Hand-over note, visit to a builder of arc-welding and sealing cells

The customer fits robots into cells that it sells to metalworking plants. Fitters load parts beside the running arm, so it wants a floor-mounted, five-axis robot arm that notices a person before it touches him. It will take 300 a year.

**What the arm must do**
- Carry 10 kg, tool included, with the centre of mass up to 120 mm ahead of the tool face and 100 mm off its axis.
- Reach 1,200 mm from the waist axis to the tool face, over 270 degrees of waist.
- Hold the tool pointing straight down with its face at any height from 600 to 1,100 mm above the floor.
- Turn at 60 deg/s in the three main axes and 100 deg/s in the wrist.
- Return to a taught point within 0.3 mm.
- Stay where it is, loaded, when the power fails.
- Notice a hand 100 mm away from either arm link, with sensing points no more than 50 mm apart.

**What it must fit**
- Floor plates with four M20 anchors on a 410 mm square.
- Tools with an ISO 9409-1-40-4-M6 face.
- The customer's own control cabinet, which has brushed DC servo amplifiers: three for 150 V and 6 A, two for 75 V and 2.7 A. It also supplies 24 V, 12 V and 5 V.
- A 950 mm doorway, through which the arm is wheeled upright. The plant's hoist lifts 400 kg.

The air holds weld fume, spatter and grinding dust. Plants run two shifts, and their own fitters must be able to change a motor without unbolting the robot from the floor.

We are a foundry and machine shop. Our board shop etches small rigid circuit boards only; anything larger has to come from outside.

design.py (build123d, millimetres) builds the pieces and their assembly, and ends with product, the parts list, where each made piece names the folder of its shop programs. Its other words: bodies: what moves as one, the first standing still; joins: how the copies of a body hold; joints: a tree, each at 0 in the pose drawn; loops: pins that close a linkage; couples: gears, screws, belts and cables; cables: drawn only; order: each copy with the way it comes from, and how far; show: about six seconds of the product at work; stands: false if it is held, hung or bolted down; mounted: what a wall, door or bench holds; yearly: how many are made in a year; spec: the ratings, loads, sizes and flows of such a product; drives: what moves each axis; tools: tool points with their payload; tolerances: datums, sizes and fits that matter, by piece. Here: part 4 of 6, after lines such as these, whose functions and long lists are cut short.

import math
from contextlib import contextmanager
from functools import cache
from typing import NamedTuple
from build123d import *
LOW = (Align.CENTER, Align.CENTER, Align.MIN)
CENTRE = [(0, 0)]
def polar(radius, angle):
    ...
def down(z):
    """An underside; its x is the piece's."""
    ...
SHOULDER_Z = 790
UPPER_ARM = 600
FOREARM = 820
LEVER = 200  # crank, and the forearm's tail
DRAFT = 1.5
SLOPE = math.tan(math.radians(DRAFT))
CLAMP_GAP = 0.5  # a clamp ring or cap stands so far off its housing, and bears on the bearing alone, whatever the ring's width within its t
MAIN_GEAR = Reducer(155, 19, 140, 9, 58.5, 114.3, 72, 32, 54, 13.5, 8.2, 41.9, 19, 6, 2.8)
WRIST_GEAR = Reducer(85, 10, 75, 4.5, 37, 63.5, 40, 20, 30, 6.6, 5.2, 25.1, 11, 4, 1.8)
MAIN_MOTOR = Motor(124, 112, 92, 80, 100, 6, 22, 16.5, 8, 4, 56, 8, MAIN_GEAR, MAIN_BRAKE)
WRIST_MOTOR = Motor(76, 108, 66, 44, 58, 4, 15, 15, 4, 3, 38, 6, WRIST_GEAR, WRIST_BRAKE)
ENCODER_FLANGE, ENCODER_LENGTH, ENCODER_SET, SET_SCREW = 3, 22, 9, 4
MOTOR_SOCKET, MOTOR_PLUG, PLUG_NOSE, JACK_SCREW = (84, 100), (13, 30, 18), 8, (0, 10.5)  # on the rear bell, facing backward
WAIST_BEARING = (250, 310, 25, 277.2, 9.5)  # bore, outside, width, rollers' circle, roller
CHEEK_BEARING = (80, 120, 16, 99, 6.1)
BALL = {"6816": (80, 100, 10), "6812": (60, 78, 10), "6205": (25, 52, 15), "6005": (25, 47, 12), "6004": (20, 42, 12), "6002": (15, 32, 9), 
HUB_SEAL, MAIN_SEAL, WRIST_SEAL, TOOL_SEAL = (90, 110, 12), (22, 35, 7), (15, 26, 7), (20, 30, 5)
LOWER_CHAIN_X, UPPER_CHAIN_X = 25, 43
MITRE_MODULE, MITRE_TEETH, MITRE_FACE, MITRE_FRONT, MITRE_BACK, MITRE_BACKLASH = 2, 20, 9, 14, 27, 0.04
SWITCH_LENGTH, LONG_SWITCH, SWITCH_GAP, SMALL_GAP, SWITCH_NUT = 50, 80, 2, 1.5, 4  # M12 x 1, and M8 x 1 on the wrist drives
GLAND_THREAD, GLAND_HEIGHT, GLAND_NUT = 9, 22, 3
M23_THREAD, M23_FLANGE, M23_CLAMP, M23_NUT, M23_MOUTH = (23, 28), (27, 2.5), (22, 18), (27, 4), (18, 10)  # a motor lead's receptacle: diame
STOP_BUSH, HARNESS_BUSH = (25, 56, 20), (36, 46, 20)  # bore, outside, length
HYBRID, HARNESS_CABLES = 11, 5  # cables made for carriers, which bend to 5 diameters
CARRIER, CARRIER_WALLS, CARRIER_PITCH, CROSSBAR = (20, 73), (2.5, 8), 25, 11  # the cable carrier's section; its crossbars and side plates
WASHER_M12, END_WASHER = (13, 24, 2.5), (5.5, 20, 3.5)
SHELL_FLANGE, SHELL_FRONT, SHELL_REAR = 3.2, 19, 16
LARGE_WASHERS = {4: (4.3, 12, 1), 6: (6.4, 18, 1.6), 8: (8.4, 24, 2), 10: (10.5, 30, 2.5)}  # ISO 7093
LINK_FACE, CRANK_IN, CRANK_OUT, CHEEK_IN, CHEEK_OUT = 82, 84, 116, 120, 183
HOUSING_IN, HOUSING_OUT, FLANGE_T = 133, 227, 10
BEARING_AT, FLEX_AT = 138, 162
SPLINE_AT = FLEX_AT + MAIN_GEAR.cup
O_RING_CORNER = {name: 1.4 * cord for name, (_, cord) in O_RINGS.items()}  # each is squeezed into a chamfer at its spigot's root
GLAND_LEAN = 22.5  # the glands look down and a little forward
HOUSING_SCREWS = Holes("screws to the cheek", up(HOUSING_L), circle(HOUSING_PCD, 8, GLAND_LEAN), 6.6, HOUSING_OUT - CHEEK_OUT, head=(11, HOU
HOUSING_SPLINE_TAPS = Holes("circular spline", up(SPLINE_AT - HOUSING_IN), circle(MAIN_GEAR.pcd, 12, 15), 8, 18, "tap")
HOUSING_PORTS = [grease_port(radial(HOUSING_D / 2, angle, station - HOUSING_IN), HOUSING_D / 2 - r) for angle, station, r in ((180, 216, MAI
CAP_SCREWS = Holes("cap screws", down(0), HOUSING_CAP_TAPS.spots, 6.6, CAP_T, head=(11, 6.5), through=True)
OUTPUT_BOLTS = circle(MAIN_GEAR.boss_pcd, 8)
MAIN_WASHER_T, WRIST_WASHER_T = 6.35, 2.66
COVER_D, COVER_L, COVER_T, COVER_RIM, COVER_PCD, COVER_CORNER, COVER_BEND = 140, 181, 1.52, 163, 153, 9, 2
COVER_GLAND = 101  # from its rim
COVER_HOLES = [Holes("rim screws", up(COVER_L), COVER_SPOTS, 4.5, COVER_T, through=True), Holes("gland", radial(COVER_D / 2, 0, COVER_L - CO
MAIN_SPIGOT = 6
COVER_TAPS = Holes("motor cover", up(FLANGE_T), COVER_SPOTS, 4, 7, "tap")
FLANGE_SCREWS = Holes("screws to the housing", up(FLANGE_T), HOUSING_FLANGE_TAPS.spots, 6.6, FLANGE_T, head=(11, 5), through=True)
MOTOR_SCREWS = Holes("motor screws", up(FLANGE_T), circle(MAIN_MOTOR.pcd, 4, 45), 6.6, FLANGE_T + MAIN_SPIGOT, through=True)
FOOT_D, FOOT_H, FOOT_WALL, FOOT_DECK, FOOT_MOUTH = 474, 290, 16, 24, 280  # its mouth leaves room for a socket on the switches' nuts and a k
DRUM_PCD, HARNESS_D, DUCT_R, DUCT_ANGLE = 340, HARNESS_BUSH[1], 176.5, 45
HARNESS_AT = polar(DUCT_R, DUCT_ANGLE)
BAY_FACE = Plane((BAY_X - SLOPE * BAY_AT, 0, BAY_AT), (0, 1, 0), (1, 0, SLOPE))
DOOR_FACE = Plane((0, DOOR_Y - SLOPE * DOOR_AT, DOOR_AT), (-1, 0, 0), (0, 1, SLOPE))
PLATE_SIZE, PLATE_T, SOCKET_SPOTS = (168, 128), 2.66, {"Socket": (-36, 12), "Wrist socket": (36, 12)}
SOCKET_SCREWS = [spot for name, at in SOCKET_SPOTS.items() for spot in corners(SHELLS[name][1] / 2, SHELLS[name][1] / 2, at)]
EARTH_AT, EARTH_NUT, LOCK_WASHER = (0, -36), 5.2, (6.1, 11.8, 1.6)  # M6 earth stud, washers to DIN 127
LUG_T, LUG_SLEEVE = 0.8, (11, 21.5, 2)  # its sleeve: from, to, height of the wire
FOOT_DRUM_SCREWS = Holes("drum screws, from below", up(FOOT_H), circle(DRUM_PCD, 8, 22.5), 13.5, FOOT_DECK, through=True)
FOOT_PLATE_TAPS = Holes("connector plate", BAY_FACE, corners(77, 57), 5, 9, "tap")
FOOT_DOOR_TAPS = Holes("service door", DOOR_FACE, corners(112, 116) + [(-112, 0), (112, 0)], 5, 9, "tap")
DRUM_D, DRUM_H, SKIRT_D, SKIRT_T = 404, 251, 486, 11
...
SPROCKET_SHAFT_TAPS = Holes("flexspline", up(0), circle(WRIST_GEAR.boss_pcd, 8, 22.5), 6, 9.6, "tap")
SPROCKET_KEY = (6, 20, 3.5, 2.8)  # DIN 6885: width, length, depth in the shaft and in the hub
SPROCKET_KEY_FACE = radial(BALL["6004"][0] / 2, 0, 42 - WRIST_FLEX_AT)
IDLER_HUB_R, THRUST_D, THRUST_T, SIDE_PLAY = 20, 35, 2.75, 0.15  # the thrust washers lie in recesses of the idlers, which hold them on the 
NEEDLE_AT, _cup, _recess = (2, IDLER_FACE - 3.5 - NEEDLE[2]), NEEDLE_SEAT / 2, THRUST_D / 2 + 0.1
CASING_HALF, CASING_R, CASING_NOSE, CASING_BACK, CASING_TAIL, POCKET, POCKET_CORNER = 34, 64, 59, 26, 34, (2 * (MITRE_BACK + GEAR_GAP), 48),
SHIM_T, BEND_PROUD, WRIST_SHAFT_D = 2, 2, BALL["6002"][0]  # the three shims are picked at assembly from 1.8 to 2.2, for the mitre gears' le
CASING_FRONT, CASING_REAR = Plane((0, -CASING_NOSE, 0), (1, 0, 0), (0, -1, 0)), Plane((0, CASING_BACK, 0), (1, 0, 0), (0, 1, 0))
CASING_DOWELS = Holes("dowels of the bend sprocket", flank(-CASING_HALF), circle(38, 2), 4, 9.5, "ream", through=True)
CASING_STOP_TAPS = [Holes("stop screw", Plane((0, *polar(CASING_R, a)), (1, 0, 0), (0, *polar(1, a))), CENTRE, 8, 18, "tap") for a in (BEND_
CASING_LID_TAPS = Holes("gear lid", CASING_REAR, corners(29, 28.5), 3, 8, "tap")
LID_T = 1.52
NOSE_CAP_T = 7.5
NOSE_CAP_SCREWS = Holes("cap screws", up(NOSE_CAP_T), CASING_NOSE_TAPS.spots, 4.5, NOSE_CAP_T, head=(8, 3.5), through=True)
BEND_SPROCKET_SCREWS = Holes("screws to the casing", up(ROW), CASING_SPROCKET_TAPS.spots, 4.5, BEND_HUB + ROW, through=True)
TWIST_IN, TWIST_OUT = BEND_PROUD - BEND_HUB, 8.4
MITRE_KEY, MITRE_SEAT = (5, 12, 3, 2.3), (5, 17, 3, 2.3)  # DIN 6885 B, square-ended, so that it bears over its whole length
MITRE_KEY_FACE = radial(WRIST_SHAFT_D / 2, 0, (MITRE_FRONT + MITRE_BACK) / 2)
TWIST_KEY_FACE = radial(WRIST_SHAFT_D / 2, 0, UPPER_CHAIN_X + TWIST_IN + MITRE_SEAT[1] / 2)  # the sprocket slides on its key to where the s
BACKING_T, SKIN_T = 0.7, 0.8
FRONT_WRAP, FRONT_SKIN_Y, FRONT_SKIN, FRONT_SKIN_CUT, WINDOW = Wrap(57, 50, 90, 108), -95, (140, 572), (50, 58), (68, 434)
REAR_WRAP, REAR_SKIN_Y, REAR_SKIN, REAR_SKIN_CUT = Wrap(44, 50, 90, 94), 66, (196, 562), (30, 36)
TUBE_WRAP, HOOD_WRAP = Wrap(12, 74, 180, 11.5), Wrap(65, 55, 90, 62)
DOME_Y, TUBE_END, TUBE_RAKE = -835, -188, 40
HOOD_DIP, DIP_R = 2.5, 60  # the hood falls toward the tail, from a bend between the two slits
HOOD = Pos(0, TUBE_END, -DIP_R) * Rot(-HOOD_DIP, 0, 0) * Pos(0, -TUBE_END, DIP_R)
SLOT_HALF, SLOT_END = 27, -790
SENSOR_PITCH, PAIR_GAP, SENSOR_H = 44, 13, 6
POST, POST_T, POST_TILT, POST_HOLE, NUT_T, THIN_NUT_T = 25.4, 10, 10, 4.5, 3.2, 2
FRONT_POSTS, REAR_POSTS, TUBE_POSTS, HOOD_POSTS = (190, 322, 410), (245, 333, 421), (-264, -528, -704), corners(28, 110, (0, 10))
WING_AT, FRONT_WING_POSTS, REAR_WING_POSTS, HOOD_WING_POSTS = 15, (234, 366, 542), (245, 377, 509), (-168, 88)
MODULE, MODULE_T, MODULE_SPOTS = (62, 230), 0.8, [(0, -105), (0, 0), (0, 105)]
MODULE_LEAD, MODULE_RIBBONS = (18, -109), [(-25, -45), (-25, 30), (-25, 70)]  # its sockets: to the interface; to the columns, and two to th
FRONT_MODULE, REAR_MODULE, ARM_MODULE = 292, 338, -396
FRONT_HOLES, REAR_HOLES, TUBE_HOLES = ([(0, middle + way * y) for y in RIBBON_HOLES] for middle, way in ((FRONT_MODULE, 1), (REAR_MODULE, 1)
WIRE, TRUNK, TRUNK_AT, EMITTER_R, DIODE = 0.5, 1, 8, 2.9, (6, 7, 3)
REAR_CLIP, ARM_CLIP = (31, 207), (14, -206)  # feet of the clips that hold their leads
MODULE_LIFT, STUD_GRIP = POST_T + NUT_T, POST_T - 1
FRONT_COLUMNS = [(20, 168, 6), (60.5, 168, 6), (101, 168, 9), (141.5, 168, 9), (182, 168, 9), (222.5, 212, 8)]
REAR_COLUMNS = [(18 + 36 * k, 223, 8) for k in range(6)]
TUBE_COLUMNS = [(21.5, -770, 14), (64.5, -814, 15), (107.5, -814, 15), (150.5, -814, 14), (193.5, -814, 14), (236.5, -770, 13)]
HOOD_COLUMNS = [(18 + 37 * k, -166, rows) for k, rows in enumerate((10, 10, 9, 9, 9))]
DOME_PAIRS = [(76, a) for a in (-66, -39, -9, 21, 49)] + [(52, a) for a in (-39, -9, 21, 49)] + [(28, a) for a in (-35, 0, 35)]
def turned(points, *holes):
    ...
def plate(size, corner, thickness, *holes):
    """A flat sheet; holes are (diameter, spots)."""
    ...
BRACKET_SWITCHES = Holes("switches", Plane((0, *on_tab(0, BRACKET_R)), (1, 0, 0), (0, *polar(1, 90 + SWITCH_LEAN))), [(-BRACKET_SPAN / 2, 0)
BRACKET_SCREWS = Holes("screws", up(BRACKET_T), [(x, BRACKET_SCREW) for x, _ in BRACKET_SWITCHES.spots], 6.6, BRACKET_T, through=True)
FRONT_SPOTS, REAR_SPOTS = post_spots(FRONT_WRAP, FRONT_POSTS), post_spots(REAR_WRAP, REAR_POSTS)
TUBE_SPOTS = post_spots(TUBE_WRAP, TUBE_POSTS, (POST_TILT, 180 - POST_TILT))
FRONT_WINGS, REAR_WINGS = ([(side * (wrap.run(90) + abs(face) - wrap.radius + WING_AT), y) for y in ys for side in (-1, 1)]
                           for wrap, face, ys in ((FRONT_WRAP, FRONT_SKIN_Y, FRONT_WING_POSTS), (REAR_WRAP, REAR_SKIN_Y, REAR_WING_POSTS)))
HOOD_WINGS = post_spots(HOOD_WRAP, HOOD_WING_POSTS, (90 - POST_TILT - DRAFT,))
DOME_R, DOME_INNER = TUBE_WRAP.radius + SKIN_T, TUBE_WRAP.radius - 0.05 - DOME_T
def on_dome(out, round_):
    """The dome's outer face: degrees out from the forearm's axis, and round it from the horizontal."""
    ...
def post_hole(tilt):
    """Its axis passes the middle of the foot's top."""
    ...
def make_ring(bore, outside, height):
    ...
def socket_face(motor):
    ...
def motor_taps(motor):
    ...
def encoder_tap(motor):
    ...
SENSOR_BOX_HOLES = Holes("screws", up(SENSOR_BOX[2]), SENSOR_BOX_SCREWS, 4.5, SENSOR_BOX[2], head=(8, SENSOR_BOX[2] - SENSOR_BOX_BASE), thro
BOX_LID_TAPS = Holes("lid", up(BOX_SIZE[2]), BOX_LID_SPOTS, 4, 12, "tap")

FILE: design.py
CLIP_REACH, CLIP_T = 13, 2.4


def clip_eye(bore):
    return -CLIP_REACH, (bore + CLIP_T) / 2


def make_cable_clip(bore):
    """A nylon P-clip; its screw is on the origin and the cable runs along y."""
    with BuildPart() as clip:
        add(plate((12, 10), 2, CLIP_T, (4.5, CENTRE)))
        with BuildSketch(Plane.XZ):
            with Locations(clip_eye(bore)):
                Circle((bore + CLIP_T) / 2)
            with Locations((-CLIP_REACH, 0)):
                Rectangle(CLIP_REACH - 4, CLIP_T, align=Align.MIN)
            with Locations(clip_eye(bore)):
                Circle(bore / 2, mode=Mode.SUBTRACT)
        extrude(amount=4.5, both=True)
    return clip.part


def make_lock_washer():
    with BuildPart() as washer:
        add(make_ring(*LOCK_WASHER))
        Box(LOCK_WASHER[1], 0.6, 4 * LOCK_WASHER[2], align=(Align.MIN, Align.CENTER, Align.CENTER), mode=Mode.SUBTRACT)
    return washer.part


def make_earth_lug():
    """A crimp ring terminal; the wire leaves along +x."""
    start, end, height = LUG_SLEEVE
    with BuildPart() as lug:
        add(make_ring(6.4, 12, LUG_T))
        with Locations((5, 0, 0)):
            Box(start - 4, 3.4, LUG_T, align=(Align.MIN, Align.CENTER, Align.MIN))
        with BuildSketch(Plane.YZ.offset(start)):
            with Locations((0, height)):
                Circle(2.45)
                Circle(1.2, mode=Mode.SUBTRACT)
        extrude(amount=end - start)
    return lug.part


def row_of(part, count):
    return Part(Compound([part.solid().moved(Pos(0, k * SENSOR_PITCH)) for k in range(count)]).wrapped)


def make_emitters(count):
    """A column of 5 mm infrared emitters."""
    return row_of(turned([(0, 0), (EMITTER_R, 0), (EMITTER_R, 1), (2.5, 1), (2.5, SENSOR_H - 2), (1.8, SENSOR_H - 0.6), (0, SENSOR_H)]), count)


def make_photodiodes(count):
    """A column of PIN photodiodes without lenses."""
    with BuildPart() as diode:
        Box(*DIODE, align=LOW)
    return row_of(diode.part, count)


# ---------------------------------------------------------------- where each copy goes, in the order of assembly
# Screws in tapped metal are set with thread-locking sealant. The faces of hubs and motors are laid in liquid gasket, so that no grease passes a seal by a bolt hole

PLACES, BODIES, JOINS, ORDER = {}, {"base": []}, [], []
OPEN = [ORDER]  # the product, and the groups that are being built aside
FLIP = Rot(180, 0, 0)
ABOVE, FRONT, BACK = [0, 0, 1], [0, -1, 0], [0, 1, 0]
ELBOW_Z = SHOULDER_Z + UPPER_ARM
SIDES = {-1: "left", 1: "right"}


def xyz(vector):
    return [round(c, 4) + 0.0 for c in vector]


def along(at, sign=1):
    return xyz(Plane(at).z_dir * sign)


def lift(at, z):
    return at * Pos(0, 0, z)


def inside(at, *points):
    return [(at * Pos(p)).position for p in points]


def pivot(side, y=0, z=SHOULDER_Z):
    """On a level axis in the middle plane, with z outward and x to the rear."""
    return Plane((0, y, z), (0, 1, 0), (side, 0, 0)).location


def seats(at, holes, above=0):
    """Where the heads bear at a set of holes."""
    sunk = holes.head[1] if holes.head else 0
    return [at * holes.face.location * Pos(*spot, above - sunk) for spot in holes.spots]


def far_seats(at, holes):
    """The same for screws that go in from the other end."""
    return [seat * FLIP for seat in seats(at, holes, -holes.depth)]


def place(name, body, at):
    PLACES.setdefault(name, []).append(at)
    copy = f"{name}-{len(PLACES[name])}"
    BODIES.setdefault(body, []).append(copy)
    return copy


def step(copies, way, travel):
    """way: a direction, a list of moves, or how a pliant piece is laid."""
    OPEN[-1].append({"put": copies, **({"in_place": way} if isinstance(way, str) else {"path": way} if isinstance(way[0], list) else {"from": way, "travel": travel})})


def fit(name, body, *places, way=1, travel=60, **joins):
    """Copies that come from the side of their own +z (way 1) or -z (way -1), or from a direction; gives the last."""
    steps = {}
    for at in places:
        copy, direction = place(name, body, at), along(at, way) if way in (1, -1) else way
        steps.setdefault(str(direction), ([], direction))[0].append(copy)
        JOINS.extend([copy, other, kind] for kind, other in joins.items())
    for copies, direction in steps.values():
        step(copies, direction, travel)
    return copy


def unit(at, *parts, way=1, travel=60):
    """The parts of one bought unit, each a name and a body."""
    copies = [place(name, body, at) for name, body in parts]
    step(copies, along(at, way) if way in (1, -1) else way, travel)
    return copies


def bearing(size, at, inner, outer, shaft=None, bore=None, **how):
    rings = unit(at, (f"Bearing {size} inner ring", inner), (f"Bearing {size} outer ring", outer), **how)
    JOINS.extend([ring, seat, "press"] for ring, seat in zip(rings, (shaft, bore)) if seat)
    return rings


def pressed(copy, other):
    JOINS.append([copy, other, "press"])


def lay(name, body, at, how):
    copy = place(name, body, at)
    step([copy], how, 0)
    return copy


@contextmanager
def group(name, way, travel):
    OPEN.append([])
    yield
    ORDER.append({"group": name, "steps": OPEN.pop()})
    step(["@" + name], way, travel)


def end_screw(m, length, body, at):
    """A large washer and a screw on the end of a shaft."""
    fit(f"Large washer M{m}", body, at)
    fit(f"Screw M{m}x{length}", body, lift(at, LARGE_WASHERS[m][2]))


def o_ring(name, body, at, way=1):
    """Round a spigot that rises from z = 0."""
    fit(name, body, lift(at, 0.3 * O_RING_CORNER[name]), way=way)


AXES, MOTORS = {}, {}  # of each drive: its frame; the copies that its joint and its couple name
MODULES = {}  # the top of each link's board
LID_CLIPS = []  # two screws of the left switch box's lid also hold the rear skin lead
GEAR_SETS = {"bend": "Wrist", "twist": "Twist"}  # of one size, but each with its own ratio


def motor_unit(name, motor, at, fixed):
    """Flange, motor, wave generator, brake and encoder, built on the bench; at: the flange's seat."""
    main = motor is MAIN_MOTOR
    size, rotor, face = "Main" if main else "Wrist", f"{name} rotor", lift(at, FLANGE_T) * Rot(0, 0, 180)
    seal, spigot = (MAIN_SEAL, MAIN_SPIGOT) if main else (WRIST_SEAL, WRIST_SPIGOT)
    back, generator = lift(face, motor.length), lift(face, -motor.shoulder - motor.gear.top)
    with group(f"{name} motor", along(at), 90):
        flange = fit("Motor flange" if main else "Wrist flange", fixed, at)
        fit(f"{size} shaft seal", fixed, lift(at, seal[2] + 0.5 - spigot) * FLIP, press=flange)
        o_ring("Flange O-ring" if main else "Wrist O-ring", fixed, at * FLIP)
        case, shaft = unit(face, (f"{size} motor", fixed), (f"{size} motor rotor", rotor), travel=80)
        fit("Screw M6x25" if main else "Screw M4x22", fixed, *far_seats(at, MOTOR_SCREWS if main else WRIST_MOTOR_SCREWS))
        wave = fit(f"{GEAR_SETS.get(name, size)} wave generator", rotor, generator, way=-1)
        end_screw(motor.end_screw, 16 if main else 12, rotor, generator * FLIP)
        unit(back, (f"{size} brake", fixed), (f"{size} brake rotor", rotor), travel=80)
        encoder = lift(back, motor.brake.length)
        unit(encoder, (f"{size} encoder", fixed), (f"{size} encoder disc", rotor))
        fit("Set screw", rotor, *seats(encoder, encoder_tap(motor)), travel=50)
        fit("Screw M4x50" if main else "Screw M3x40", fixed, *seats(face, motor_taps(motor)[1], motor.brake.length + ENCODER_FLANGE), travel=80)
    fit("Screw M6x16" if main else "Screw M5x20", fixed, *seats(at, FLANGE_SCREWS if main else WRIST_FLANGE_SCREWS))
    plug = face * socket_face(motor).location
    fit("Motor plug", fixed, plug)
    fit("Screw M3x25", fixed, plug * Pos(*JACK_SCREW, MOTOR_PLUG[2]))
    AXES[name] = face
    MOTORS[name] = {"by": [case, shaft], "wave": wave}


def motor_cover(name, at, fixed):
    """Its lead is unplugged at the fork and comes away with it. Its gland lies opposite the motor's plug, and the loop of cores between them lets it be drawn clear of the encoder."""
    cover = lift(at, FLANGE_T + COVER_L) * FLIP
    with group(f"{name} motor cover", along(at), COVER_L + 20):
        shell = fit("Motor cover", fixed, cover)
        fit("Cover label", fixed, Plane(lift(at, FLANGE_T + COVER_L).position, (0, 1, 0), Plane(at).z_dir).location, glue=shell)
        gland = seats(cover, COVER_HOLES[1])[0]
        fit("Cable gland", fixed, gland)
        inside = math.sqrt((COVER_D / 2 - COVER_T) ** 2 - 12**2) - COVER_D / 2
        fit("Gland nut", fixed, lift(gland, inside - GLAND_NUT), way=[xyz(Vector(along(gland, -1)) * 20), xyz(Vector(along(at, -1)) * COVER_L)])
    fit("Button screw M4x6", fixed, *seats(at, COVER_TAPS, COVER_T), travel=COVER_L + 20)


def grease_plugs(body, at, ports):
    fit("Grease plug", body, *[seats(at, seat, -0.3)[0] for seat, _ in ports], travel=30)


def gear_unit(name, at, fixed, out):
    """A main drive's housing with its output bearing; at: station 0."""
    housing_at, race = lift(at, HOUSING_IN), lift(at, BEARING_AT)
    with group(f"{name} gear unit", along(at), 130):
        fit("Gear housing", fixed, housing_at)
        bearing("RB8016", race, out[0], fixed, way=-1)
        o_ring("Cap O-ring", fixed, lift(housing_at, -CLAMP_GAP), way=-1)
        cap = fit("Bearing cap", fixed, lift(at, CHEEK_IN), way=-1)
        fit("Screw M6x20", fixed, *seats(lift(at, CHEEK_IN), CAP_SCREWS))
        fit("Hub seal", fixed, lift(at, CHEEK_IN + 1), way=-1, press=cap)
        fit("Output hub", out[0], lift(out[1], CRANK_OUT), way=-1, travel=80)
        fit("Hub nut", out[0], lift(race, CHEEK_BEARING[2]), travel=100)
        grease_plugs(fixed, housing_at, HOUSING_PORTS)
    fit("Screw M6x40", fixed, *seats(housing_at, HOUSING_SCREWS))
    fit("Main circular spline", fixed, lift(at, SPLINE_AT) * Rot(0, 0, 15))
    fit("Screw M8x35", fixed, *seats(housing_at, HOUSING_SPLINE_TAPS, MAIN_GEAR.width), travel=70)


def main_drive(name, at, fixed, out, bolt):
    """The flexspline, bolted through the hub to what it turns, and the motor."""
    body, frame = out
    cup = fit("Main flexspline", body, lift(frame, SPLINE_AT), travel=90)
    boss = lift(frame, FLEX_AT + MAIN_GEAR.boss_t)
    fit("Main cup washer", body, boss, travel=80)
    fit(f"Screw M12x{bolt}", body, *[boss * Pos(*spot, MAIN_WASHER_T) for spot in OUTPUT_BOLTS], travel=bolt + 70)
    motor_unit(name, MAIN_MOTOR, lift(at, HOUSING_OUT), fixed)
    MOTORS[name]["cup"] = cup


def wrist_drive(name, side):
    """Housing, sprocket shaft, reducer and motor; the unit goes through the crank into the rear link."""
    at, out = WRIST_DRIVES[side], f"{name} sprocket shaft"
    housing_at, shaft_at = lift(at, CRANK_OUT), lift(at, WRIST_FLEX_AT)
    with group(f"{name} gear unit", along(at), 130):
        housing = fit("Wrist housing", "crank", housing_at)
        grease_plugs("crank", housing_at, WRIST_PORTS)
        bearing("6005", lift(at, OUTER_AT), out, "crank", travel=100)
        fit("Circlip 47", "crank", lift(at, OUTER_AT + BALL["6005"][2]), travel=90, snap=housing)
        fit("Sprocket shaft", out, shaft_at, travel=170)
        fit("Bearing spacer", out, lift(at, SPACER_AT), way=-1, travel=90)
        bearing("6004", lift(at, INNER_AT), out, "crank", way=-1)
        fit("Key 6x6x20", out, lift(shaft_at * SPROCKET_KEY_FACE.location, -SPROCKET_KEY[2]))
        sprocket = fit("Drive sprocket", out, lift(at, LOWER_CHAIN_X), way=-1)
        end_screw(8, 16, out, lift(at, SPROCKET_IN) * FLIP)
        fit(f"{GEAR_SETS[name]} circular spline", "crank", lift(at, WRIST_SPLINE_AT) * Rot(0, 0, 15))
        fit("Screw M4x20", "crank", *seats(housing_at, WRIST_SPLINE_TAPS, WRIST_GEAR.width))
        cup = fit(f"{GEAR_SETS[name]} flexspline", out, lift(at, WRIST_SPLINE_AT) * Rot(0, 0, 22.5))
        fit("Wrist cup washer", out, lift(shaft_at, WRIST_GEAR.boss_t) * Rot(0, 0, 22.5))
        fit("Screw M6x16", out, *seats(shaft_at, SPROCKET_SHAFT_TAPS, WRIST_GEAR.boss_t + WRIST_WASHER_T), travel=70)
    fit("Screw M6x50", "crank", *seats(housing_at, WRIST_HOUSING_SCREWS), travel=90)
    motor_unit(name, WRIST_MOTOR, lift(at, WRIST_OUT), "crank")
    motor_cover(name, lift(at, WRIST_OUT), "crank")
    box = housing_at * BOX_FACE.location
    fit("Switch box", "crank", box)
    fit("Screw M4x10", "crank", *seats(housing_at, WRIST_BOX_TAPS, BOX_WALL), travel=90)
    tip = seats(housing_at, WRIST_SWITCH_TAP, FLAG_D / 2 + SMALL_GAP - BOX_FLAT)[0]
    fit("Small proximity switch", "crank", tip * FLIP, way=-1, travel=120)
    fit("Small switch nut", "crank", seats(housing_at, WRIST_SWITCH_TAP, BOX_WALL)[0], travel=90)
    fit("Switch box lid", "crank", lift(box, BOX_SIZE[2]))
    for seat, (x, _) in zip(seats(box, BOX_LID_TAPS, BOX_LID), BOX_LID_SPOTS):
        if side < 0 and x < 0:
            LID_CLIPS.append(seat * Rot(0, 0, 180))
            fit("Rear lead clip", "crank", LID_CLIPS[-1])
            fit("Button screw M4x16", "crank", lift(seat, CLIP_T))
        else:
            fit("Button screw M4x12", "crank", seat)
    MOTORS[name] |= {"cup": cup, "sprocket": sprocket}


def dog(body, face):
    fit("Switch dog", body, face)
    fit("Dog screw", body, lift(face, DOG_T))

def inward(angle, rise, shift):
    """From under the drum's roof: up, toward the axis, and out through the throat."""
    return [[0, 0, rise], xyz((*polar(-shift, angle), 0)), [0, 0, DRUM_H]]


def build_base():
    """The foot is the waist motor's cover; the motor, the switches, the grease plugs and the drum's screws are reached through the door"""
    fit("Foot", "base", Location())
    plate_at = BAY_FACE.location
    with group("connector plate", along(plate_at), 60):
        fit("Connector plate", "base", plate_at)
        fit("Screw M6x20", "base", lift(EARTH, -PLATE_T) * FLIP)
        at = EARTH
        for name, height in (("Lock washer", LOCK_WASHER[2]), ("Nut M6", EARTH_NUT), ("Earth lug", LUG_T), ("Lock washer", LOCK_WASHER[2]), ("Nut M6", EARTH_NUT)):
            fit(name, "base", at)
            at = lift(at, height)
        for name, spot in SOCKET_SPOTS.items():
            fit(name, "base", plate_at * Pos(*spot, PLATE_T))
        fit("Button screw M4x12", "base", *[plate_at * Pos(*spot, PLATE_T + SHELL_FLANGE) for spot in SOCKET_SCREWS])
        fit("Nut M4", "base", *[plate_at * Pos(*spot) * FLIP for spot in SOCKET_SCREWS])
    fit("Button screw M5x10", "base", *seats(Location(), FOOT_PLATE_TAPS, PLATE_T))
    fit("Harness bush", "base", Pos(*HARNESS_AT, FOOT_H - HARNESS_BUSH[2] - 2), press="Foot-1")
    drum, out = Pos(0, 0, FOOT_H), ("turret", WAIST)
    with group("drum", ABOVE, FOOT_H + 20):
        fit("Drum", "base", drum)
        stop = seats(drum, DRUM_STOP)[0] * FLIP
        pin = fit("Stop pin", "base", stop, way=-1, travel=100, press="Drum-1")
        fit("Hardened dowel 8x55", "base", *seats(drum, DRUM_DOWELS, 0.5 - DRUM_DOWELS.depth), press="Drum-1")
        fit("Grease nipple", "base", lift(drum * NIPPLE_FACE.location, 0.2))
        gear_unit("waist", WAIST, "base", out)
        with group("stop arm", [[0, 0, 1], xyz((*polar(-7, STOP_HOME), 0)), [0, 0, DRUM_H]], 0):
            fit("Stop arm", "turret", STOP_ARM_AT)
            dog("turret", seats(STOP_ARM_AT, STOP_DOG_TAP)[0])
        fit("Stop bush", "base", lift(stop, STOP_SEAT), way=inward(180 + STOP_HOME, STOP_BUSH[2] + 14, 45), press=pin)
        for angle in TRAY_ANGLES:
            quadrant = lift(drum, SHELF_Z) * Rot(0, 0, angle)
            fit("Notched carrier floor" if angle == DUCT_ANGLE else "Carrier floor", "base", quadrant, way=inward(angle, 2 * TRAY_T, 80))
            fit("Sunk screw M5x10", "base", *seats(quadrant, TRAY_SCREWS), travel=DRUM_H)
        fit("Waist shaft", "turret", SHAFT, travel=DRUM_H)
        fit("Long proximity switch", "base", *[lift(seat, top - DRUM_WEB) for seat, top in zip(far_seats(drum, DRUM_SWITCHES), WAIST_SWITCH_TOPS)], way=-1, travel=DRUM_H)
        fit("Switch nut", "base", *seats(drum, DRUM_SWITCHES), travel=DRUM_H)
        main_drive("waist", WAIST, "base", out, 90)
    fit("Washer M12", "base", *far_seats(Location(), FOOT_DRUM_SCREWS))
    fit("Screw M12x50", "base", *[lift(seat, WASHER_M12[2]) for seat in far_seats(Location(), FOOT_DRUM_SCREWS)], travel=70)
    fit("Switch plug", "base", *[lift(at, -LONG_SWITCH) * FLIP for at in PLACES["Long proximity switch"]], travel=30)
    fit("Service door", "base", DOOR_FACE.location)
    fit("Button screw M5x10", "base", *seats(Location(), FOOT_DOOR_TAPS, PLATE_T))
    fit("Dowel 10x30", "turret", *seats(SHAFT, WAIST_SHAFT_HOLES[2], 0.5 - WAIST_SHAFT_HOLES[2].depth), press="Waist shaft-1")
    fit("Waist shim", "turret", Pos(0, 0, SHAFT_Z + SHAFT_L))
    ring = lift(TABLE, -RING_T)
    with group("turntable", ABOVE, DRUM_H):
        fit("Turntable", "turret", TABLE)
        fit("Outer clamp ring", "base", lift(TABLE, WAIST_BEARING[2]), way=-1)
        bearing("RB25025", TABLE, "turret", "base", way=-1)
        fit("Inner clamp ring", "turret", ring, way=-1)
        fit("Screw M6x25", "turret", *seats(ring, INNER_RING_SCREWS))
        fit("Harness bush", "turret", Pos(*RISER_AT, FORK_Z - HARNESS_BUSH[2] - 1), press="Turntable-1")
    fit("Screw M6x20", "base", *seats(lift(TABLE, WAIST_BEARING[2]), OUTER_RING_SCREWS), travel=70)
    fit("Screw M10x30", "turret", *seats(TABLE, TABLE_SHAFT_SCREWS))
    unit(lift(drum, CARRIER_Z), ("Carrier outer run", "base"), ("Carrier inner run", "turret"), way="threaded")
    fit("Screw M4x30", "turret", *seats(lift(drum, CARRIER_Z), CARRIER_SCREWS), travel=40)
    fit("Button screw M4x20", "base", *[seats(drum, h, 0.1)[0] for h in DRUM_CARRIER_SCREWS])
    hatch = drum * DRUM_HATCH_FRAME
    fit("Drum hatch", "base", hatch, way=BACK)
    fit("Button screw M5x10", "base", *[seat for h in DRUM_HATCH_HOLES for seat in seats(hatch, h)])


def build_shoulder():
    fit("Dowel 10x24", "turret", *seats(TABLE, TABLE_DOWELS, -TABLE_DOWELS.depth + 0.5), press="Turntable-1")
    fit("Shoulder fork", "turret", FORK)
    fit("Washer M12", "turret", *far_seats(FORK, FORK_SOLE_HOLES[0]))
    fit("Screw M12x30", "turret", *[lift(seat, WASHER_M12[2]) for seat in far_seats(FORK, FORK_SOLE_HOLES[0])])
    fit("Cable gland", "turret", *[FORK * face.location for face in FORK_GLANDS.values()], travel=30)
    for seat in (seats(FORK, h, -h.depth)[0] for h in FORK_RECEPTACLES):
        fit("Receptacle", "turret", seat, way=[xyz(Vector(along(seat, -1)) * (M23_THREAD[1] + 4)), [-math.copysign(50, seat.position.X), 0, 0], [0, 0, 340]])
    fit("Receptacle nut", "turret", *[seats(FORK, h)[0] for h in FORK_RECEPTACLES], travel=30)
    fit("Rear lead clip", "turret", CHEEK_CLIP)
    fit("Button screw M4x8", "turret", lift(CHEEK_CLIP, CLIP_T))
    fit("Lifting hole plug", "turret", *seats(FORK, FORK_LIFT_TAPS))
    fit("Hardened dowel 8x55", "turret", *[seat for h in FORK_DOWEL_HOLES for seat in seats(FORK, h, 0.5 - h.depth)], press="Shoulder fork-1")
    for name, at in BRACKETS.items():
        with group(f"{name} switch bracket", ABOVE, 340):
            fit("Switch bracket", "turret", at)
            fit("Proximity switch", "turret", *seats(at, BRACKET_SWITCHES, BRACKET_R - CAM_R - SWITCH_GAP), travel=80)
            fit("Switch nut", "turret", *seats(at, BRACKET_SWITCHES))
            fit("Switch nut", "turret", *far_seats(at, BRACKET_SWITCHES))
        fit("Screw M6x16", "turret", *seats(at, BRACKET_SCREWS), travel=340)
    fit("Sensor box", "turret", SENSORS, travel=340)
    fit("Screw M4x20", "turret", *seats(SENSORS, SENSOR_BOX_HOLES), travel=340)
    for number, x in enumerate(STOP_POSTS, 1):
        at = FLOOR * Plane.YZ.offset(x - STOP_POST_T / 2).location
        with group(f"stop post {number}", ABOVE, 340):
            fit("Stop post", "turret", at)
            fit("Buffer", "turret", *seats(at, STOP_POST_HOLES[1]), *far_seats(at, STOP_POST_HOLES[1]))
        fit("Screw M12x40", "turret", *seats(at, STOP_POST_HOLES[0]), travel=340)
    at = FLOOR * Plane.YZ.offset(ELBOW_POST_X - STOP_POST_T / 2).location
    with group("elbow stop post", ABOVE, 340):
        fit("Elbow stop post", "turret", at)
        fit("Elbow buffer", "turret", *[seats(at, h)[0] for h in ELBOW_BUFFER_TAPS])
    fit("Screw M12x45", "turret", *seats(at, ELBOW_POST_SCREWS), travel=340)
    tie = pivot(1) * Pos(*TIE_AT)
    with group("crank", ABOVE, 220):
        arm = fit("Crank", "crank", lift(pivot(1), CRANK_IN))
        fit("Tie bar", "crank", tie, way=-1, press=arm)
        fit("Crank follower", "crank", lift(pivot(-1), CRANK_IN))
        dog("crank", lift(pivot(-1), CRANK_IN) * crank_rim(-1, CRANK_DOG).location)
        end_screw(10, 25, "crank", lift(tie, TIE_SINK - CRANK_OUT) * FLIP)
    with group("upper arm", ABOVE, 220):
        link = fit("Front link", "upper arm", FRONT_LINK)
        dog("upper arm", FRONT_LINK * hub_rim(*LINK_DOG).location)
        cam = lift(pivot(1), TRACKS["shoulder"] - DOG / 2)
        fit("Shoulder cam", "upper arm", cam, way=xyz((0, *polar(1, sum(CAMS["shoulder"]) / 2))))
        fit("Dog screw", "upper arm", *[seats(cam, h)[0] for h in CAM_HOLES])
        fit("Proximity switch", "upper arm", *[seats(FRONT_LINK, h, SCISSOR_TIP - HUB_R)[0] for h in SCISSOR_TAPS])
        fit("Switch nut", "upper arm", *[seats(FRONT_LINK, h)[0] for h in SCISSOR_TAPS])
        fit("Link buffer", "upper arm", *seats(FRONT_LINK, LINK_BUFFER_TAPS))
        bearing("6205", lift(pivot(1), LINK_FACE - BALL["6205"][2]), "crank", "upper arm", bore=link)
    fit("Crank stub", "crank", lift(pivot(1), LINK_FACE), travel=140)
    with group("trunnion", [-1, 0, 0], 130):
        trunnion = fit("Trunnion", "upper arm", lift(pivot(-1), LINK_FACE))
        bearing("6816", lift(pivot(-1), CRANK_OUT - BALL["6816"][2]), "upper arm", "crank", shaft=trunnion, bore="Crank follower-1")
    for name, side, body, bolt in (("shoulder", -1, "upper arm", 120), ("elbow", 1, "crank", 80)):
        at, out = pivot(side) * Rot(0, 0, -side * (90 + GLAND_LEAN)), (body, pivot(side))
        gear_unit(name, at, "turret", out)
        main_drive(name, at, "turret", out, bolt)
        motor_cover(name, lift(at, HOUSING_OUT), "turret")
    with group("rear link", BACK, 150):
        link = fit("Rear link", "rear link", REAR_LINK)
        for number, side in enumerate(SIDES, 1):
            bearing("6812", lift(pivot(side, LEVER), PIVOT_OUT - BALL["6812"][2]), "crank", "rear link", shaft=f"Wrist housing-{number}", bore=link)
    for name, side in WRIST_SIDES.items():
        wrist_drive(name, side)
    fit("Lead plug", "turret", *[seats(FORK, h, M23_THREAD[1] - h.depth)[0] for h in FORK_RECEPTACLES], travel=20)


def build_wrist():
    """The wrist is built complete on the bench, with the gear lid off until its backlash is set, and then slid into the forearm's nose."""
    left, tool = pivot(-1, -FOREARM, ELBOW_Z), Plane(WRIST.position, (0, 0, 1), (0, -1, 0)).location
    cross, race = Plane(WRIST.position, (0, -1, 0), (1, 0, 0)).location, BALL["6002"][2]
    with group("wrist casing", FRONT, 160):
        casing = fit("Wrist casing", "wrist", WRIST)
        first = bearing("6002", lift(tool, MITRE_BACK + SHIM_T), "tool", "wrist")
        fit("Tool spacer", "tool", lift(tool, MITRE_BACK + SHIM_T + race))
        second = bearing("6002", lift(tool, CASING_NOSE - race), "tool", "wrist")
        cap = fit("Nose cap", "wrist", lift(tool, CASING_NOSE))
        fit("Tool seal", "wrist", lift(tool, CASING_NOSE + NOSE_CAP_T - 0.5) * FLIP, way=-1, press=cap)
        fit("Screw M4x12", "wrist", *seats(lift(tool, CASING_NOSE), NOSE_CAP_SCREWS))
        fit("Tool shaft", "tool", tool, travel=100)
        fit("Shim ring", "tool", lift(tool, MITRE_BACK), way=-1, travel=70)
        fit("Key 5x5x12", "tool", lift(tool * MITRE_KEY_FACE.location, -MITRE_KEY[2]), way=[[0, 0, 5], [0, 70, 0]])
        fit("Mitre gear", "tool", tool, way=-1, travel=70)
        fit("End washer", "tool", lift(tool, MITRE_FRONT) * FLIP)
        fit("Sunk screw M5x16", "tool", lift(tool, MITRE_FRONT - END_WASHER[2]) * FLIP)
        for inner, outer in (first, second):
            pressed(outer, casing)
        fit("Mitre gear", "cross shaft", cross, way=BACK)
        with group("cross shaft", [-1, 0, 0], 150):
            fit("Cross shaft", "cross shaft", cross)
            fit("Key 5x5x12", "cross shaft", lift(cross * MITRE_KEY_FACE.location, -MITRE_KEY[2]))
        for at in (left, cross):
            fit("Shim ring", "cross shaft", lift(at, MITRE_BACK))
            bearing("6902", lift(at, MITRE_BACK + SHIM_T), "cross shaft", "wrist", bore=casing)
        fit("Bend sprocket", "wrist", lift(left, UPPER_CHAIN_X))
        fit("Screw M4x20", "wrist", *seats(lift(left, UPPER_CHAIN_X), BEND_SPROCKET_SCREWS))
        fit("Dowel 4x16", "wrist", *seats(WRIST, CASING_DOWELS, POCKET[0] / 2 - CASING_HALF), press=casing)
        fit("Key 5x5x12", "cross shaft", lift(cross * TWIST_KEY_FACE.location, -MITRE_KEY[2]))
        fit("Twist sprocket", "cross shaft", lift(cross, UPPER_CHAIN_X))
        fit("Stop screw", "wrist", *[seats(WRIST, h)[0] for h in CASING_STOP_TAPS])
        fit("Gear lid", "wrist", WRIST * CASING_REAR.location)
        fit("Button screw M3x8", "wrist", *seats(WRIST, CASING_LID_TAPS, LID_T))
    fit("Bend spacer", "cross shaft", lift(left, CASING_HALF + BEND_PROUD))
    fit("Twist spacer", "cross shaft", lift(cross, UPPER_CHAIN_X + TWIST_OUT))
    for side in SIDES:
        at = pivot(side, -FOREARM, ELBOW_Z)
        with group(f"{SIDES[side]} bearing cup", along(at), 40):
            cup = fit("Bearing cup", "forearm", lift(at, BOSS_FACE))
            bearing("6002", lift(at, NOSE_BEARING), "cross shaft", "forearm", bore=cup)
        fit("Button screw M4x10", "forearm", *seats(lift(at, BOSS_FACE), CUP_SCREWS))
        end_screw(6, 10, "cross shaft", lift(at, NOSE_FACE))


def build_idlers():
    """Both idlers with their washers, as one stack that is held in the forearm's tail while the pin goes in."""
    with group("idlers", BACK, 100):
        for name, side in WRIST_SIDES.items():
            at, body = pivot(side, LEVER, ELBOW_Z), f"{name} idler"
            with group(body, along(at), 30):
                MOTORS[name]["idler"] = idler = fit("Double sprocket", body, at)
                fit("Needle bearing", body, lift(at, NEEDLE_AT[0]), way=-1, press=idler)
                fit("Needle bearing", body, lift(at, NEEDLE_AT[1]), press=idler)
                fit("Thrust washer", "forearm", lift(at, IDLER_FACE - THRUST_T))
                if side < 0:
                    fit("Thrust washer", "forearm", lift(at, -THRUST_T / 2), way=-1)


def build_forearm():
    with group("forearm", ABOVE, 160):
        fit("Forearm", "forearm", ARM)
        build_wrist()
    for y, link, body in ((0, "Front link-1", "upper arm"), (LEVER, "Rear link-1", "rear link")):
        if y:
            build_idlers()
        fit("Pivot pin", "forearm", pivot(1, y, ELBOW_Z), travel=2 * PIVOT_OUT + 40, press="Forearm-1")
        fit("Pivot spacer", "forearm", lift(pivot(-1, y, ELBOW_Z), BOSS_FACE))
        for side in SIDES:
            at = pivot(side, y, ELBOW_Z)
            bearing("6004", lift(at, PIVOT_AT), "forearm", body, bore=link)
            end_screw(8, 16, "forearm", lift(at, PIVOT_OUT))
    for name, side in WRIST_SIDES.items():
        MOTORS[name]["lower"] = lay("Lower chain", "rear link", Plane((side * LOWER_CHAIN_X, LEVER, SHOULDER_Z), (0, 0, 1), (-1, 0, 0)).location, "threaded")
        MOTORS[name]["upper"] = lay("Upper chain", "forearm", Plane((side * UPPER_CHAIN_X, LEVER, ELBOW_Z), (0, -1, 0), (1, 0, 0)).location, "threaded")
    for name, body, at, taps in (("Hatch", "rear link", REAR_LINK, REAR_HATCH_TAPS), ("Forearm hatch", "forearm", ARM, ARM_HATCH_TAPS)):
        fit(name, body, at * taps.face.location)
        fit("Button screw M4x8", body, *seats(at, taps, HATCH_T))


def posts(body, link, sheet, wrap, spots, gap, stud):
    """Feet, slanted studs and inner nuts under a sheet that stands a gap off its link; gives the outer nuts' places."""
    x, sag = wrap.flat + (wrap.radius - gap + POST_T) * math.tan(math.radians(POST_TILT)), wrap.radius - math.sqrt(wrap.radius**2 - 3.5**2)
    for run, y in spots:
        side, face = math.copysign(1, run), sheet
        if abs(run) > wrap.run(90):  # under the tube
            side, face = -side, sheet * Rot(0, 180, 0) * Pos(0, 0, 2 * wrap.radius)
        foot = face * Pos(side * x, y, -gap) * Rot(0, 0, 90 - 90 * side)
        fit("Tilted post foot", body, foot, glue=link)
        fit(f"Stud M4x{stud}", body, *seats(foot, post_hole(POST_TILT), stud - STUD_GRIP), travel=20)
        fit("Nut M4", body, lift(sheet * wrap.at(run, y), -SKIN_T - sag - NUT_T), travel=20)
    return [sheet * wrap.at(*spot) for spot in spots]


def hood_posts(hood):
    """The same with upright studs, under the hood's sloping top."""
    heads, skew, face = [], 3.5 * math.tan(math.radians(HOOD_DIP)), ELBOW_Z + ARM_HIGH
    for x, y, z in inside(hood, *[(*spot, SKIN_T / 2) for spot in HOOD_POSTS]):
        stud, nut = 10 * round((z - face + NUT_T) / 10), Pos(x, y, z) * Rot(0, 0, 90)
        fit("Upright post foot", "forearm", Pos(x, y, face), glue="Forearm-1")
        fit(f"Stud M4x{stud}", "forearm", Pos(x, y, face + POST_T + stud - STUD_GRIP), travel=20)
        fit("Nut M4", "forearm", lift(nut, -SKIN_T / 2 - skew - NUT_T), travel=20)
        heads.append(lift(nut, SKIN_T / 2 + skew))
    return heads


def wing_posts(body, link, sheet, wrap, spots, half, stud, nut):
    """The same with upright studs, on a link's drafted flanks."""
    heads, skew, gap = [], 4.1 * SLOPE, wrap.flat + wrap.radius - half + SLOPE * WING_AT
    for run, y in spots:
        at = sheet * wrap.at(run, y) * Rot(0, math.copysign(DRAFT, run), 0)
        foot = lift(at, -(gap + SKIN_T) * math.cos(math.radians(DRAFT)))
        fit("Upright post foot", body, foot, glue=link)
        fit(f"Stud M4x{stud}", body, lift(foot, POST_T + stud - STUD_GRIP), travel=20)
        fit(nut[0], body, lift(at, -SKIN_T - skew - nut[1]), travel=20)
        heads.append(lift(at, skew))
    return heads


def hood_wing_posts(hood):
    """The same with long slanted studs, from the forearm's flanks."""
    heads, sag = [], HOOD_WRAP.radius - math.sqrt(HOOD_WRAP.radius**2 - 4.1**2)
    for run, y in HOOD_WINGS:
        at = hood * HOOD_WRAP.at(run, y) * Rot(0, 0, 180 * (run > 0))
        out = (abs(at.position.X) - ARM_HALF + SLOPE * (at.position.Z - ELBOW_Z)) * math.cos(math.radians(DRAFT))
        foot = lift(lift(at, (POST_T - out) / math.cos(math.radians(POST_TILT))) * Rot(0, -POST_TILT, 0), -POST_T)
        fit("Tilted post foot", "forearm", foot, glue="Forearm-1")
        fit("Stud M4x65", "forearm", *seats(foot, post_hole(POST_TILT), 65 - STUD_GRIP), travel=20)
        fit("Nut M4", "forearm", lift(at, -SKIN_T - sag - NUT_T), travel=20)
        heads.append(at)
    return heads


def module(body, link, face):
    """A processing board between nuts, on three short posts."""
    feet, MODULES[body] = [face * Pos(*spot) for spot in MODULE_SPOTS], lift(face, MODULE_LIFT + MODULE_T)
    fit("Upright post foot", body, *feet, glue=link)
    fit("Stud M4x20", body, *[lift(foot, POST_T + 20 - STUD_GRIP) for foot in feet], travel=20)
    fit("Nut M4", body, *[lift(foot, POST_T) for foot in feet], travel=20)
    fit("Skin module", body, lift(face, MODULE_LIFT), travel=20)
    fit("Nut M4", body, *[lift(foot, MODULE_LIFT + MODULE_T) for foot in feet], travel=20)


def lead_clip(name, body, link, foot):
    """It takes the pull off a module's socket."""
    fit("Upright post foot", body, foot, glue=link)
    fit(name, body, lift(foot, POST_T), travel=20)
    fit("Button screw M4x12", body, lift(foot, POST_T + CLIP_T), travel=20)


def sensors(body, at, count, **join):
    """Pairs of an emitter and a photodiode."""
    for kind, side in (("Emitters", 1), ("Photodiodes", -1)):
        fit(f"{kind} x{count}", body, at(side) * Pos(0, 0, -0.04), travel=15, **join)


def skin(name, body, sheet, heads, ribbons, columns):
    """The finished sheet is sprung open and wrapped round its link, onto the posts"""
    with group(f"{name.lower()} skin", "wound", 0):
        circuit = fit(f"{name} circuit", body, sheet)
        for at, wrap, run, first, count in columns:
            for wing in SIDES:
                sensors(body, lambda side: at * wrap.at(wing * run, first + side * PAIR_GAP / 2), count, solder=circuit)
        backing = fit(f"{name} sheet", body, sheet, way="wound", glue=circuit)
        fit("Grommet", body, *[sheet * Pos(*spot, SKIN_T) for spot in ribbons], travel=15, snap=backing)
    fit("Nut M4", body, *heads, travel=15)
    return backing


def build_skin():
    front, rear, top = SHEETS.values()
    lead_clip("Rear lead clip", "rear link", "Rear link-1", CLIP_FEET["rear link"])
    lead_clip("Forearm lead clip", "forearm", "Forearm-1", CLIP_FEET["forearm"])
    for name, body, sheet, wrap, spots, gap, stud, wings, board, ribbons, columns in (
            ("Front", "upper arm", front, FRONT_WRAP, FRONT_SPOTS, FRONT_Y - FRONT_SKIN_Y, 30, (FRONT_WINGS, FRONT_HALF, 16, ("Thin nut M4", THIN_NUT_T)), FRONT_MODULE, FRONT_HOLES, FRONT_COLUMNS),
            ("Rear", "rear link", rear, REAR_WRAP, REAR_SPOTS, REAR_SKIN_Y - REAR_DEPTH, 26, (REAR_WINGS, REAR_HALF, 20, ("Nut M4", NUT_T)), REAR_MODULE, REAR_HOLES, REAR_COLUMNS)):
        link = f"{name} link-1"
        module(body, link, sheet * Pos(0, board, -gap))
        heads = posts(body, link, sheet, wrap, spots, gap, stud) + wing_posts(body, link, sheet, wrap, *wings)
        skin(name, body, sheet, heads, ribbons, [(sheet, wrap, *column) for column in columns])
    gap = TUBE_WRAP.radius - ARM_HIGH
    module("forearm", "Forearm-1", top * Pos(0, ARM_MODULE, -gap) * Rot(0, 0, 180))
    heads = posts("forearm", "Forearm-1", top, TUBE_WRAP, TUBE_SPOTS, gap, 35) + hood_posts(top * HOOD) + hood_wing_posts(top * HOOD)
    tube = skin("Forearm", "forearm", top, heads, TUBE_HOLES, [(top, TUBE_WRAP, *column) for column in TUBE_COLUMNS] + [(top * HOOD, HOOD_WRAP, *column) for column in HOOD_COLUMNS])
    for side, at in DOMES.items():
        with group(f"{SIDES[side]} dome half", FRONT, 110):
            dome = fit("Dome half", "forearm", at, glue=tube)
            for out, round_ in DOME_PAIRS:
                sensors("forearm", lambda s: at * on_dome(out + s * math.degrees(PAIR_GAP / 2 / DOME_R), round_), 1, glue=dome)
    fit("Skin plug", "upper arm", PLUG)
    fit("Screw M4x12", "upper arm", lift(PLUG, 4))
    with group("front cover", FRONT, 60):
        fit("Front cover", "turret", PANEL)
        clip = PANEL * Pos(*CLIP_AT, PANEL_T)
        fit("Bundle clip", "turret", clip)
        fit("Button screw M4x8", "turret", lift(clip, CLIP_T))
        fit("Nut M4", "turret", lift(clip, -PANEL_T - NUT_T), way=-1)
    fit("Junction", "turret", JUNCTION)
    fit("Button screw M5x16", "turret", lift(JUNCTION, JUNCTION_BASE))
    fit("Button screw M5x10", "turret", *[seat for seat in seats(FORK, FORK_COVER_TAPS, PANEL_T) if seat.position != JUNCTION.position])
    fit("Skin plug", "base", Pos(*LEAD_END, 0))

WAIST, TABLE, FORK = down(WAIST_ORIGIN).location, Pos(0, 0, FOOT_H + RACE_Z), Pos(0, 0, FORK_Z)
FRONT_LINK, REAR_LINK, ARM, WRIST = Pos(0, 0, SHOULDER_Z), Pos(0, LEVER, SHOULDER_Z), Pos(0, 0, ELBOW_Z), Pos(0, -FOREARM, ELBOW_Z)
PANEL, PLUG = FORK * FORK_FRONT.location, FRONT_LINK * FRONT_FACE.location * Pos(0, SKIN_PLUG_AT)
SHAFT, STOP_ARM_AT, FLOOR = Pos(0, 0, SHAFT_Z), Pos(0, 0, FOOT_H + STOP_ARM_Z) * Rot(0, 0, STOP_HOME), lift(FORK, FORK_FLOOR)
SENSORS, CHEEK_CLIP = FLOOR * Pos(*SENSOR_BOX_AT), FORK * FORK_CLIP_TAP.face.location
BRACKETS = {name: FLOOR * Pos(BRACKET_X, 0) * Rot(0, 0, turn) for name, turn in (("rear", 0), ("front", 180))}
SHEETS = {"upper arm": Plane((0, FRONT_SKIN_Y, SHOULDER_Z), (1, 0, 0), (0, -1, 0)).location, "rear link": Plane((0, LEVER + REAR_SKIN_Y, SHOULDER_Z), (-1, 0, 0), (0, 1, 0)).location, "forearm": lift(ARM, TUBE_WRAP.radius)}
DOMES = {side: Plane((side * TUBE_WRAP.flat, DOME_Y, ELBOW_Z), (side, 0, 0), (0, -1, 0)).location for side in SIDES}
JUNCTION, EARTH = seats(FORK, FORK_COVER_TAPS, PANEL_T)[1], BAY_FACE.location * Pos(*EARTH_AT) * Rot(0, 0, 180) * FLIP
CLIP_FEET = {"rear link": REAR_LINK * REAR_BACK.location * Pos(*REAR_CLIP), "forearm": ARM * Pos(*ARM_CLIP, ARM_HIGH) * Rot(0, 0, 180)}
LEAD_END = (-320, -120)  # where the skin lead meets the sensor interface's cable
WRIST_SIDES = {"bend": -1, "twist": 1}
WRIST_DRIVES = {side: pivot(side, LEVER) * Rot(0, 0, -90 * side) for side in SIDES}  # x points down

build_base()
build_shoulder()
build_forearm()
build_skin()


# ---------------------------------------------------------------- cables


def on(body, *points):
    return [(body, Vector(p)) for p in points]


def within(body, *points):
    """Points that are given from the body's own origin."""
    return on(body, *inside({"turret": FORK, "upper arm": FRONT_LINK, "crank": FRONT_LINK, "rear link": REAR_LINK, "forearm": ARM}[body], *points))


def tangents(route):
    points = [p for _, p in route]
    legs = [(q - p).normalized() for p, q in zip(points, points[1:])]
    return [(a + b).normalized() for a, b in zip(legs[:1] + legs, legs + legs[-1:])]


def cable(d, finish, route):
    return {"d": d, "finish": finish, "through": [[body, xyz(p), xyz(t)] for (body, p), t in zip(route, tangents(route))]}


def strand(route, u, v):
    """One cable's way in a bundle, beside the bundle's middle."""
    side, out = Vector(1, 0, 0), []
    for (body, p), t in zip(route[::-1], tangents(route)[::-1]):
        side = (side - t * side.dot(t)).normalized()
        out.append((body, p + side * u + t.cross(side) * v))
    return out[::-1]


def round_drum(*stations):
    return [(*polar(radius, angle), FOOT_H + z) for radius, angle, z in stations]


def socket(name, u=0, v=0):
    x, y = SOCKET_SPOTS[name]
    return on("base", *inside(BAY_FACE.location * Pos(x + u, y + v), (0, 0, PLATE_T - SHELL_REAR), (0, 0, -40)))


def into_cover(name, body):
    """Through a motor cover's gland, where the jacket ends."""
    return on(body, *inside(AXES[name], *[(-r, 0, COVER_GLAND) for r in (COVER_D / 2 + GLAND_HEIGHT + 12, COVER_D / 2, COVER_D / 2 - GLAND_THREAD)]))


def motor_leads(name, motor, body):
    """From the socket to brake and encoder; under a cover, also the loop of power and signal cores from the gland to the plug."""
    at, x, top = AXES[name], socket_face(motor).origin.X, MOTOR_SOCKET[1] + MOTOR_PLUG[2]
    side, brake = -MOTOR_PLUG[1] / 2, motor.length + motor.brake.length
    leads = [cable(2.5, DARK, on(body, *inside(at, (x + u, side, MOTOR_SOCKET[1] - 8), (x + u - 1, side - 7, MOTOR_SOCKET[1] - 4), (x + u - 3, side - 10, MOTOR_SOCKET[1] + 12), *end)))
             for u, end in ((-2, [(*polar(motor.brake.od / 2 + 7, -32), brake - 16), (*polar(motor.brake.od / 2 - 0.7, -32), brake - 10)]),
                            (2, [(x - 2, side - 8, brake), (motor.encoder_d / 2 + 16, -8, brake + 13), (motor.encoder_d / 2 + 6, -3, brake + 13)]))]
    for k in (-1, 1) * (name != "waist"):
        loop = [(*polar(54, angle), z + 2 * k) for angle, z in ((20, 158), (55, 170), (95, 162), (130, 132), (156, 106))]
        leads.append(cable(3.5, DARK, on(body, *inside(at, (x, 2 * k - 3, top), (x, 2 * k - 3, top + 14), *loop, (-52, 5, COVER_GLAND + 2 * k), (GLAND_THREAD - COVER_D / 2, 0, COVER_GLAND + 2 * k)))))
    return leads


HARNESS_STARTS = [("Wrist socket", 270, [(193, 46, 136), (129, 102, 156), (106, 126, 214)]), ("Socket", 30, [(201, -2, 158), (142, 87, 172), (125, 127, 215)]), ("Socket", 150, [(199, -22, 159), (123, 71, 170), (112, 110, 213)]),
                  ("Wrist socket", 150, [(205, 42, 160), (153, 93, 178), (137, 117, 226)]), ("Wrist socket", 30, [(206, 50, 151), (138, 78, 160), (125, 102, 225)])]  # socket, side of it, way through the foot


def harness(k):
    """One of the five cables, counted from below: from its side of a socket up through the foot and the duct, through the carrier, and up through the turntable.
    Where they rise, the cables stand in two rows."""
    rank, row, z = k - (HARNESS_CABLES - 1) / 2, (-1) ** (k + 1) * 4.8, CARRIER_Z + CARRIER_WALLS[1] + HYBRID * (k + 0.5)
    quarter, turn = [polar(1, a) for a in range(0, 91, 15)], lambda run, r: math.degrees(run / r)
    bend, r = 51 + rank * HYBRID / 2, DUCT_R + row
    first = DUCT_ANGLE - turn(rank * HYBRID / 2, r)
    rising = [(r, first, h) for h in (-FOOT_DECK - 6, 0, DRUM_WEB + 10)] + [(r, first + turn(bend * (1 - c), r), z - bend * (1 - s)) for c, s in quarter]
    rising += [(CARRIER_R[1] + row * share, a, z) for share, a in ((0.9, 72), (0.6, 84), (0.25, 96), (0, 108))]
    links = [(*tuple(link.origin)[:2], FOOT_H + z) for link in CARRIER_PLANES[::-1]]
    r, mouth = math.hypot(*RISER_AT) + row, CARRIER_END - turn(CARRIER_PITCH / 2, CARRIER_R[0])
    last, bend = math.degrees(math.atan2(RISER_AT[1], RISER_AT[0])) + turn(rank * HYBRID / 2, r), 50 - rank * HYBRID / 2
    leaving = [(CARRIER_R[0] + (r - CARRIER_R[0]) * s * s, mouth + (last - mouth) * s, z + bend * (1 - c)) for c, s in quarter]
    leaving += [(r, last, FORK_Z - FOOT_H + h) for h in (-TABLE_WEB, 0, FORK_FLOOR - 4)]
    name, angle, way = HARNESS_STARTS[k]
    start = socket(name, *polar(12, angle)) + on("base", *way)
    half = CARRIER_LINKS - 9
    return start + on("base", *round_drum(*rising), *links[:half]) + on("turret", *links[half:], *round_drum(*leaving))


def through_cheek(side, y, *depths):
    return on("turret", *inside(FORK * FORK_PORTS[side, y].location, *[(0, 0, z) for z in depths]))


def from_module(body):
    return on(body, *inside(MODULES[body], (*MODULE_LEAD, 2.5), (MODULE_LEAD[0], MODULE_LEAD[1] - 12, 3)))


def through_clip(body, clip, bore):
    x, z = clip_eye(bore)
    return on(body, *inside(clip, (x, 7, z), (x, -7, z)))


def glued(d, body, frames):
    """A track or wire that lies on a face; frames: points of that face, with z outward."""
    wire = cable(d, COPPER, on(body, *[lift(frame, d / 2).position for frame in frames]))
    for point, frame in zip(wire["through"], frames):
        way, out = Vector(point[2]), Plane(frame).z_dir
        point[2] = xyz((way - out * way.dot(out)).normalized())
    return wire


def column_wire(run, spots):
    """It touches its photodiodes on the side away from the nearest post."""
    return run + math.copysign((DIODE[0] + WIRE) / 2, min((run - abs(post) for post, _ in spots), key=abs))


def skin_wires(body, trunk, patches):
    """Each wing's emitters are in series along their row, each on a pair of tracks; rows and columns lie on different layers.
    The pairs end in a trunk beside the middle line, which three ribbons join to the module."""
    wires, beside = [], EMITTER_R + WIRE / 2 + PAIR_GAP / 2

    def across(last):
        return [last + (TRUNK_AT - last) * n / steps for steps in [math.ceil(last / 20)] for n in range(steps + 1)]

    for wing in SIDES:
        ways = []
        for at, wrap, columns, studs in patches:
            laid = lambda spots: [at * wrap.at(wing * run, y) for run, y in spots]
            rows = sorted({first + k * SENSOR_PITCH for _, first, count in columns for k in range(count)})
            for row in rows:
                runs, y = [run for run, first, count in columns if first <= row < first + count * SENSOR_PITCH], row + beside
                spots = [(run, y) for run in across(max(runs))]
                if not trunk[0] <= y <= trunk[1]:  # round the slot or the window
                    end, edge = min(trunk, key=lambda e: abs(e - y)), min(runs) - 14
                    bend = math.copysign(6, end - y)
                    spots = [spot for spot in spots if spot[0] > edge + 16] + [(edge + 10, y), (edge + 6, y), (edge, y + bend), (edge, end - bend)] + [(run, end) for run in across(edge - 6)]
                wires.append(glued(WIRE, body, laid(spots)))
            for run, first, count in columns:
                wires.append(glued(WIRE, body, laid([(column_wire(run, studs), first - PAIR_GAP / 2 + k * SENSOR_PITCH) for k in (0, count - 1)])))
            wires.append(glued(TRUNK, body, laid([(run, rows[2] - SENSOR_PITCH / 3) for run in across(column_wire(columns[-1][0], studs))])))
            ways += laid([(TRUNK_AT, min(max(y, trunk[0]), trunk[1])) for y in (rows[0] + beside, rows[len(rows) // 2], rows[-1] + beside)])
        wires.append(glued(TRUNK, body, ways))
    return wires


def dome_wires():
    """The dome's three rings are three more rows of the forearm's circuit, and each of its five spokes prolongs a column of its own over the lap.
    Its sensors are soldered to their insulated wires on a jig, and the finished loom is glued onto the shell"""
    wires, gap = [], math.degrees(PAIR_GAP / 2 / DOME_R)
    for wing, at in DOMES.items():
        dome = lambda out, round_: at * on_dome(out, round_)
        tube = lambda run, y: SHEETS["forearm"] * TUBE_WRAP.at(wing * run, y)
        for k, out in enumerate(sorted({out for out, _ in DOME_PAIRS})):
            ring, spoke = [a for o, a in DOME_PAIRS if o == out], 31 + 2 * k  # degrees above the level
            rim, run = out + gap + math.degrees((EMITTER_R + WIRE / 2) / DOME_R), TUBE_WRAP.run(90 - spoke)
            wires.append(glued(WIRE, "forearm", [dome(rim, min(ring) + (max(ring) - min(ring)) * n / 7) for n in range(8)]))
            wires.append(glued(WIRE, "forearm", [*[dome(rim + (90 - rim) * n / 3, wing * spoke) for n in range(4)], tube(run, SLOT_END - 3), *[tube(run - 6 + (TRUNK_AT + 6 - run) * n / 4, SLOT_END + 5 + 2 * k) for n in range(5)]]))
        spokes = sorted((a for out, a in DOME_PAIRS if out > 60), key=lambda a: -wing * a)
        nearest = lambda b: min(spokes, key=lambda a: (abs(a - b), -abs(a)))
        for a, (run, first, _) in zip(spokes, TUBE_COLUMNS[wing > 0:]):
            spots = [(out + s * gap, b + math.degrees((DIODE[1] + WIRE) / 2 / DOME_R / math.sin(math.radians(out + s * gap)))) for out, b in sorted(DOME_PAIRS) if nearest(b) == a for s in (-1, 1)]
            start, end = TUBE_WRAP.run(90 - wing * spots[-1][1]), column_wire(run, TUBE_SPOTS)
            lap = [tube(start, y) for y in sorted({DOME_Y, first - 21})] + [tube((start + end) / 2, first - 16), tube(end, first - 11), tube(end, first - PAIR_GAP / 2)]
            wires.append(glued(WIRE, "forearm", [dome(*spot) for spot in spots] + lap))
    return wires
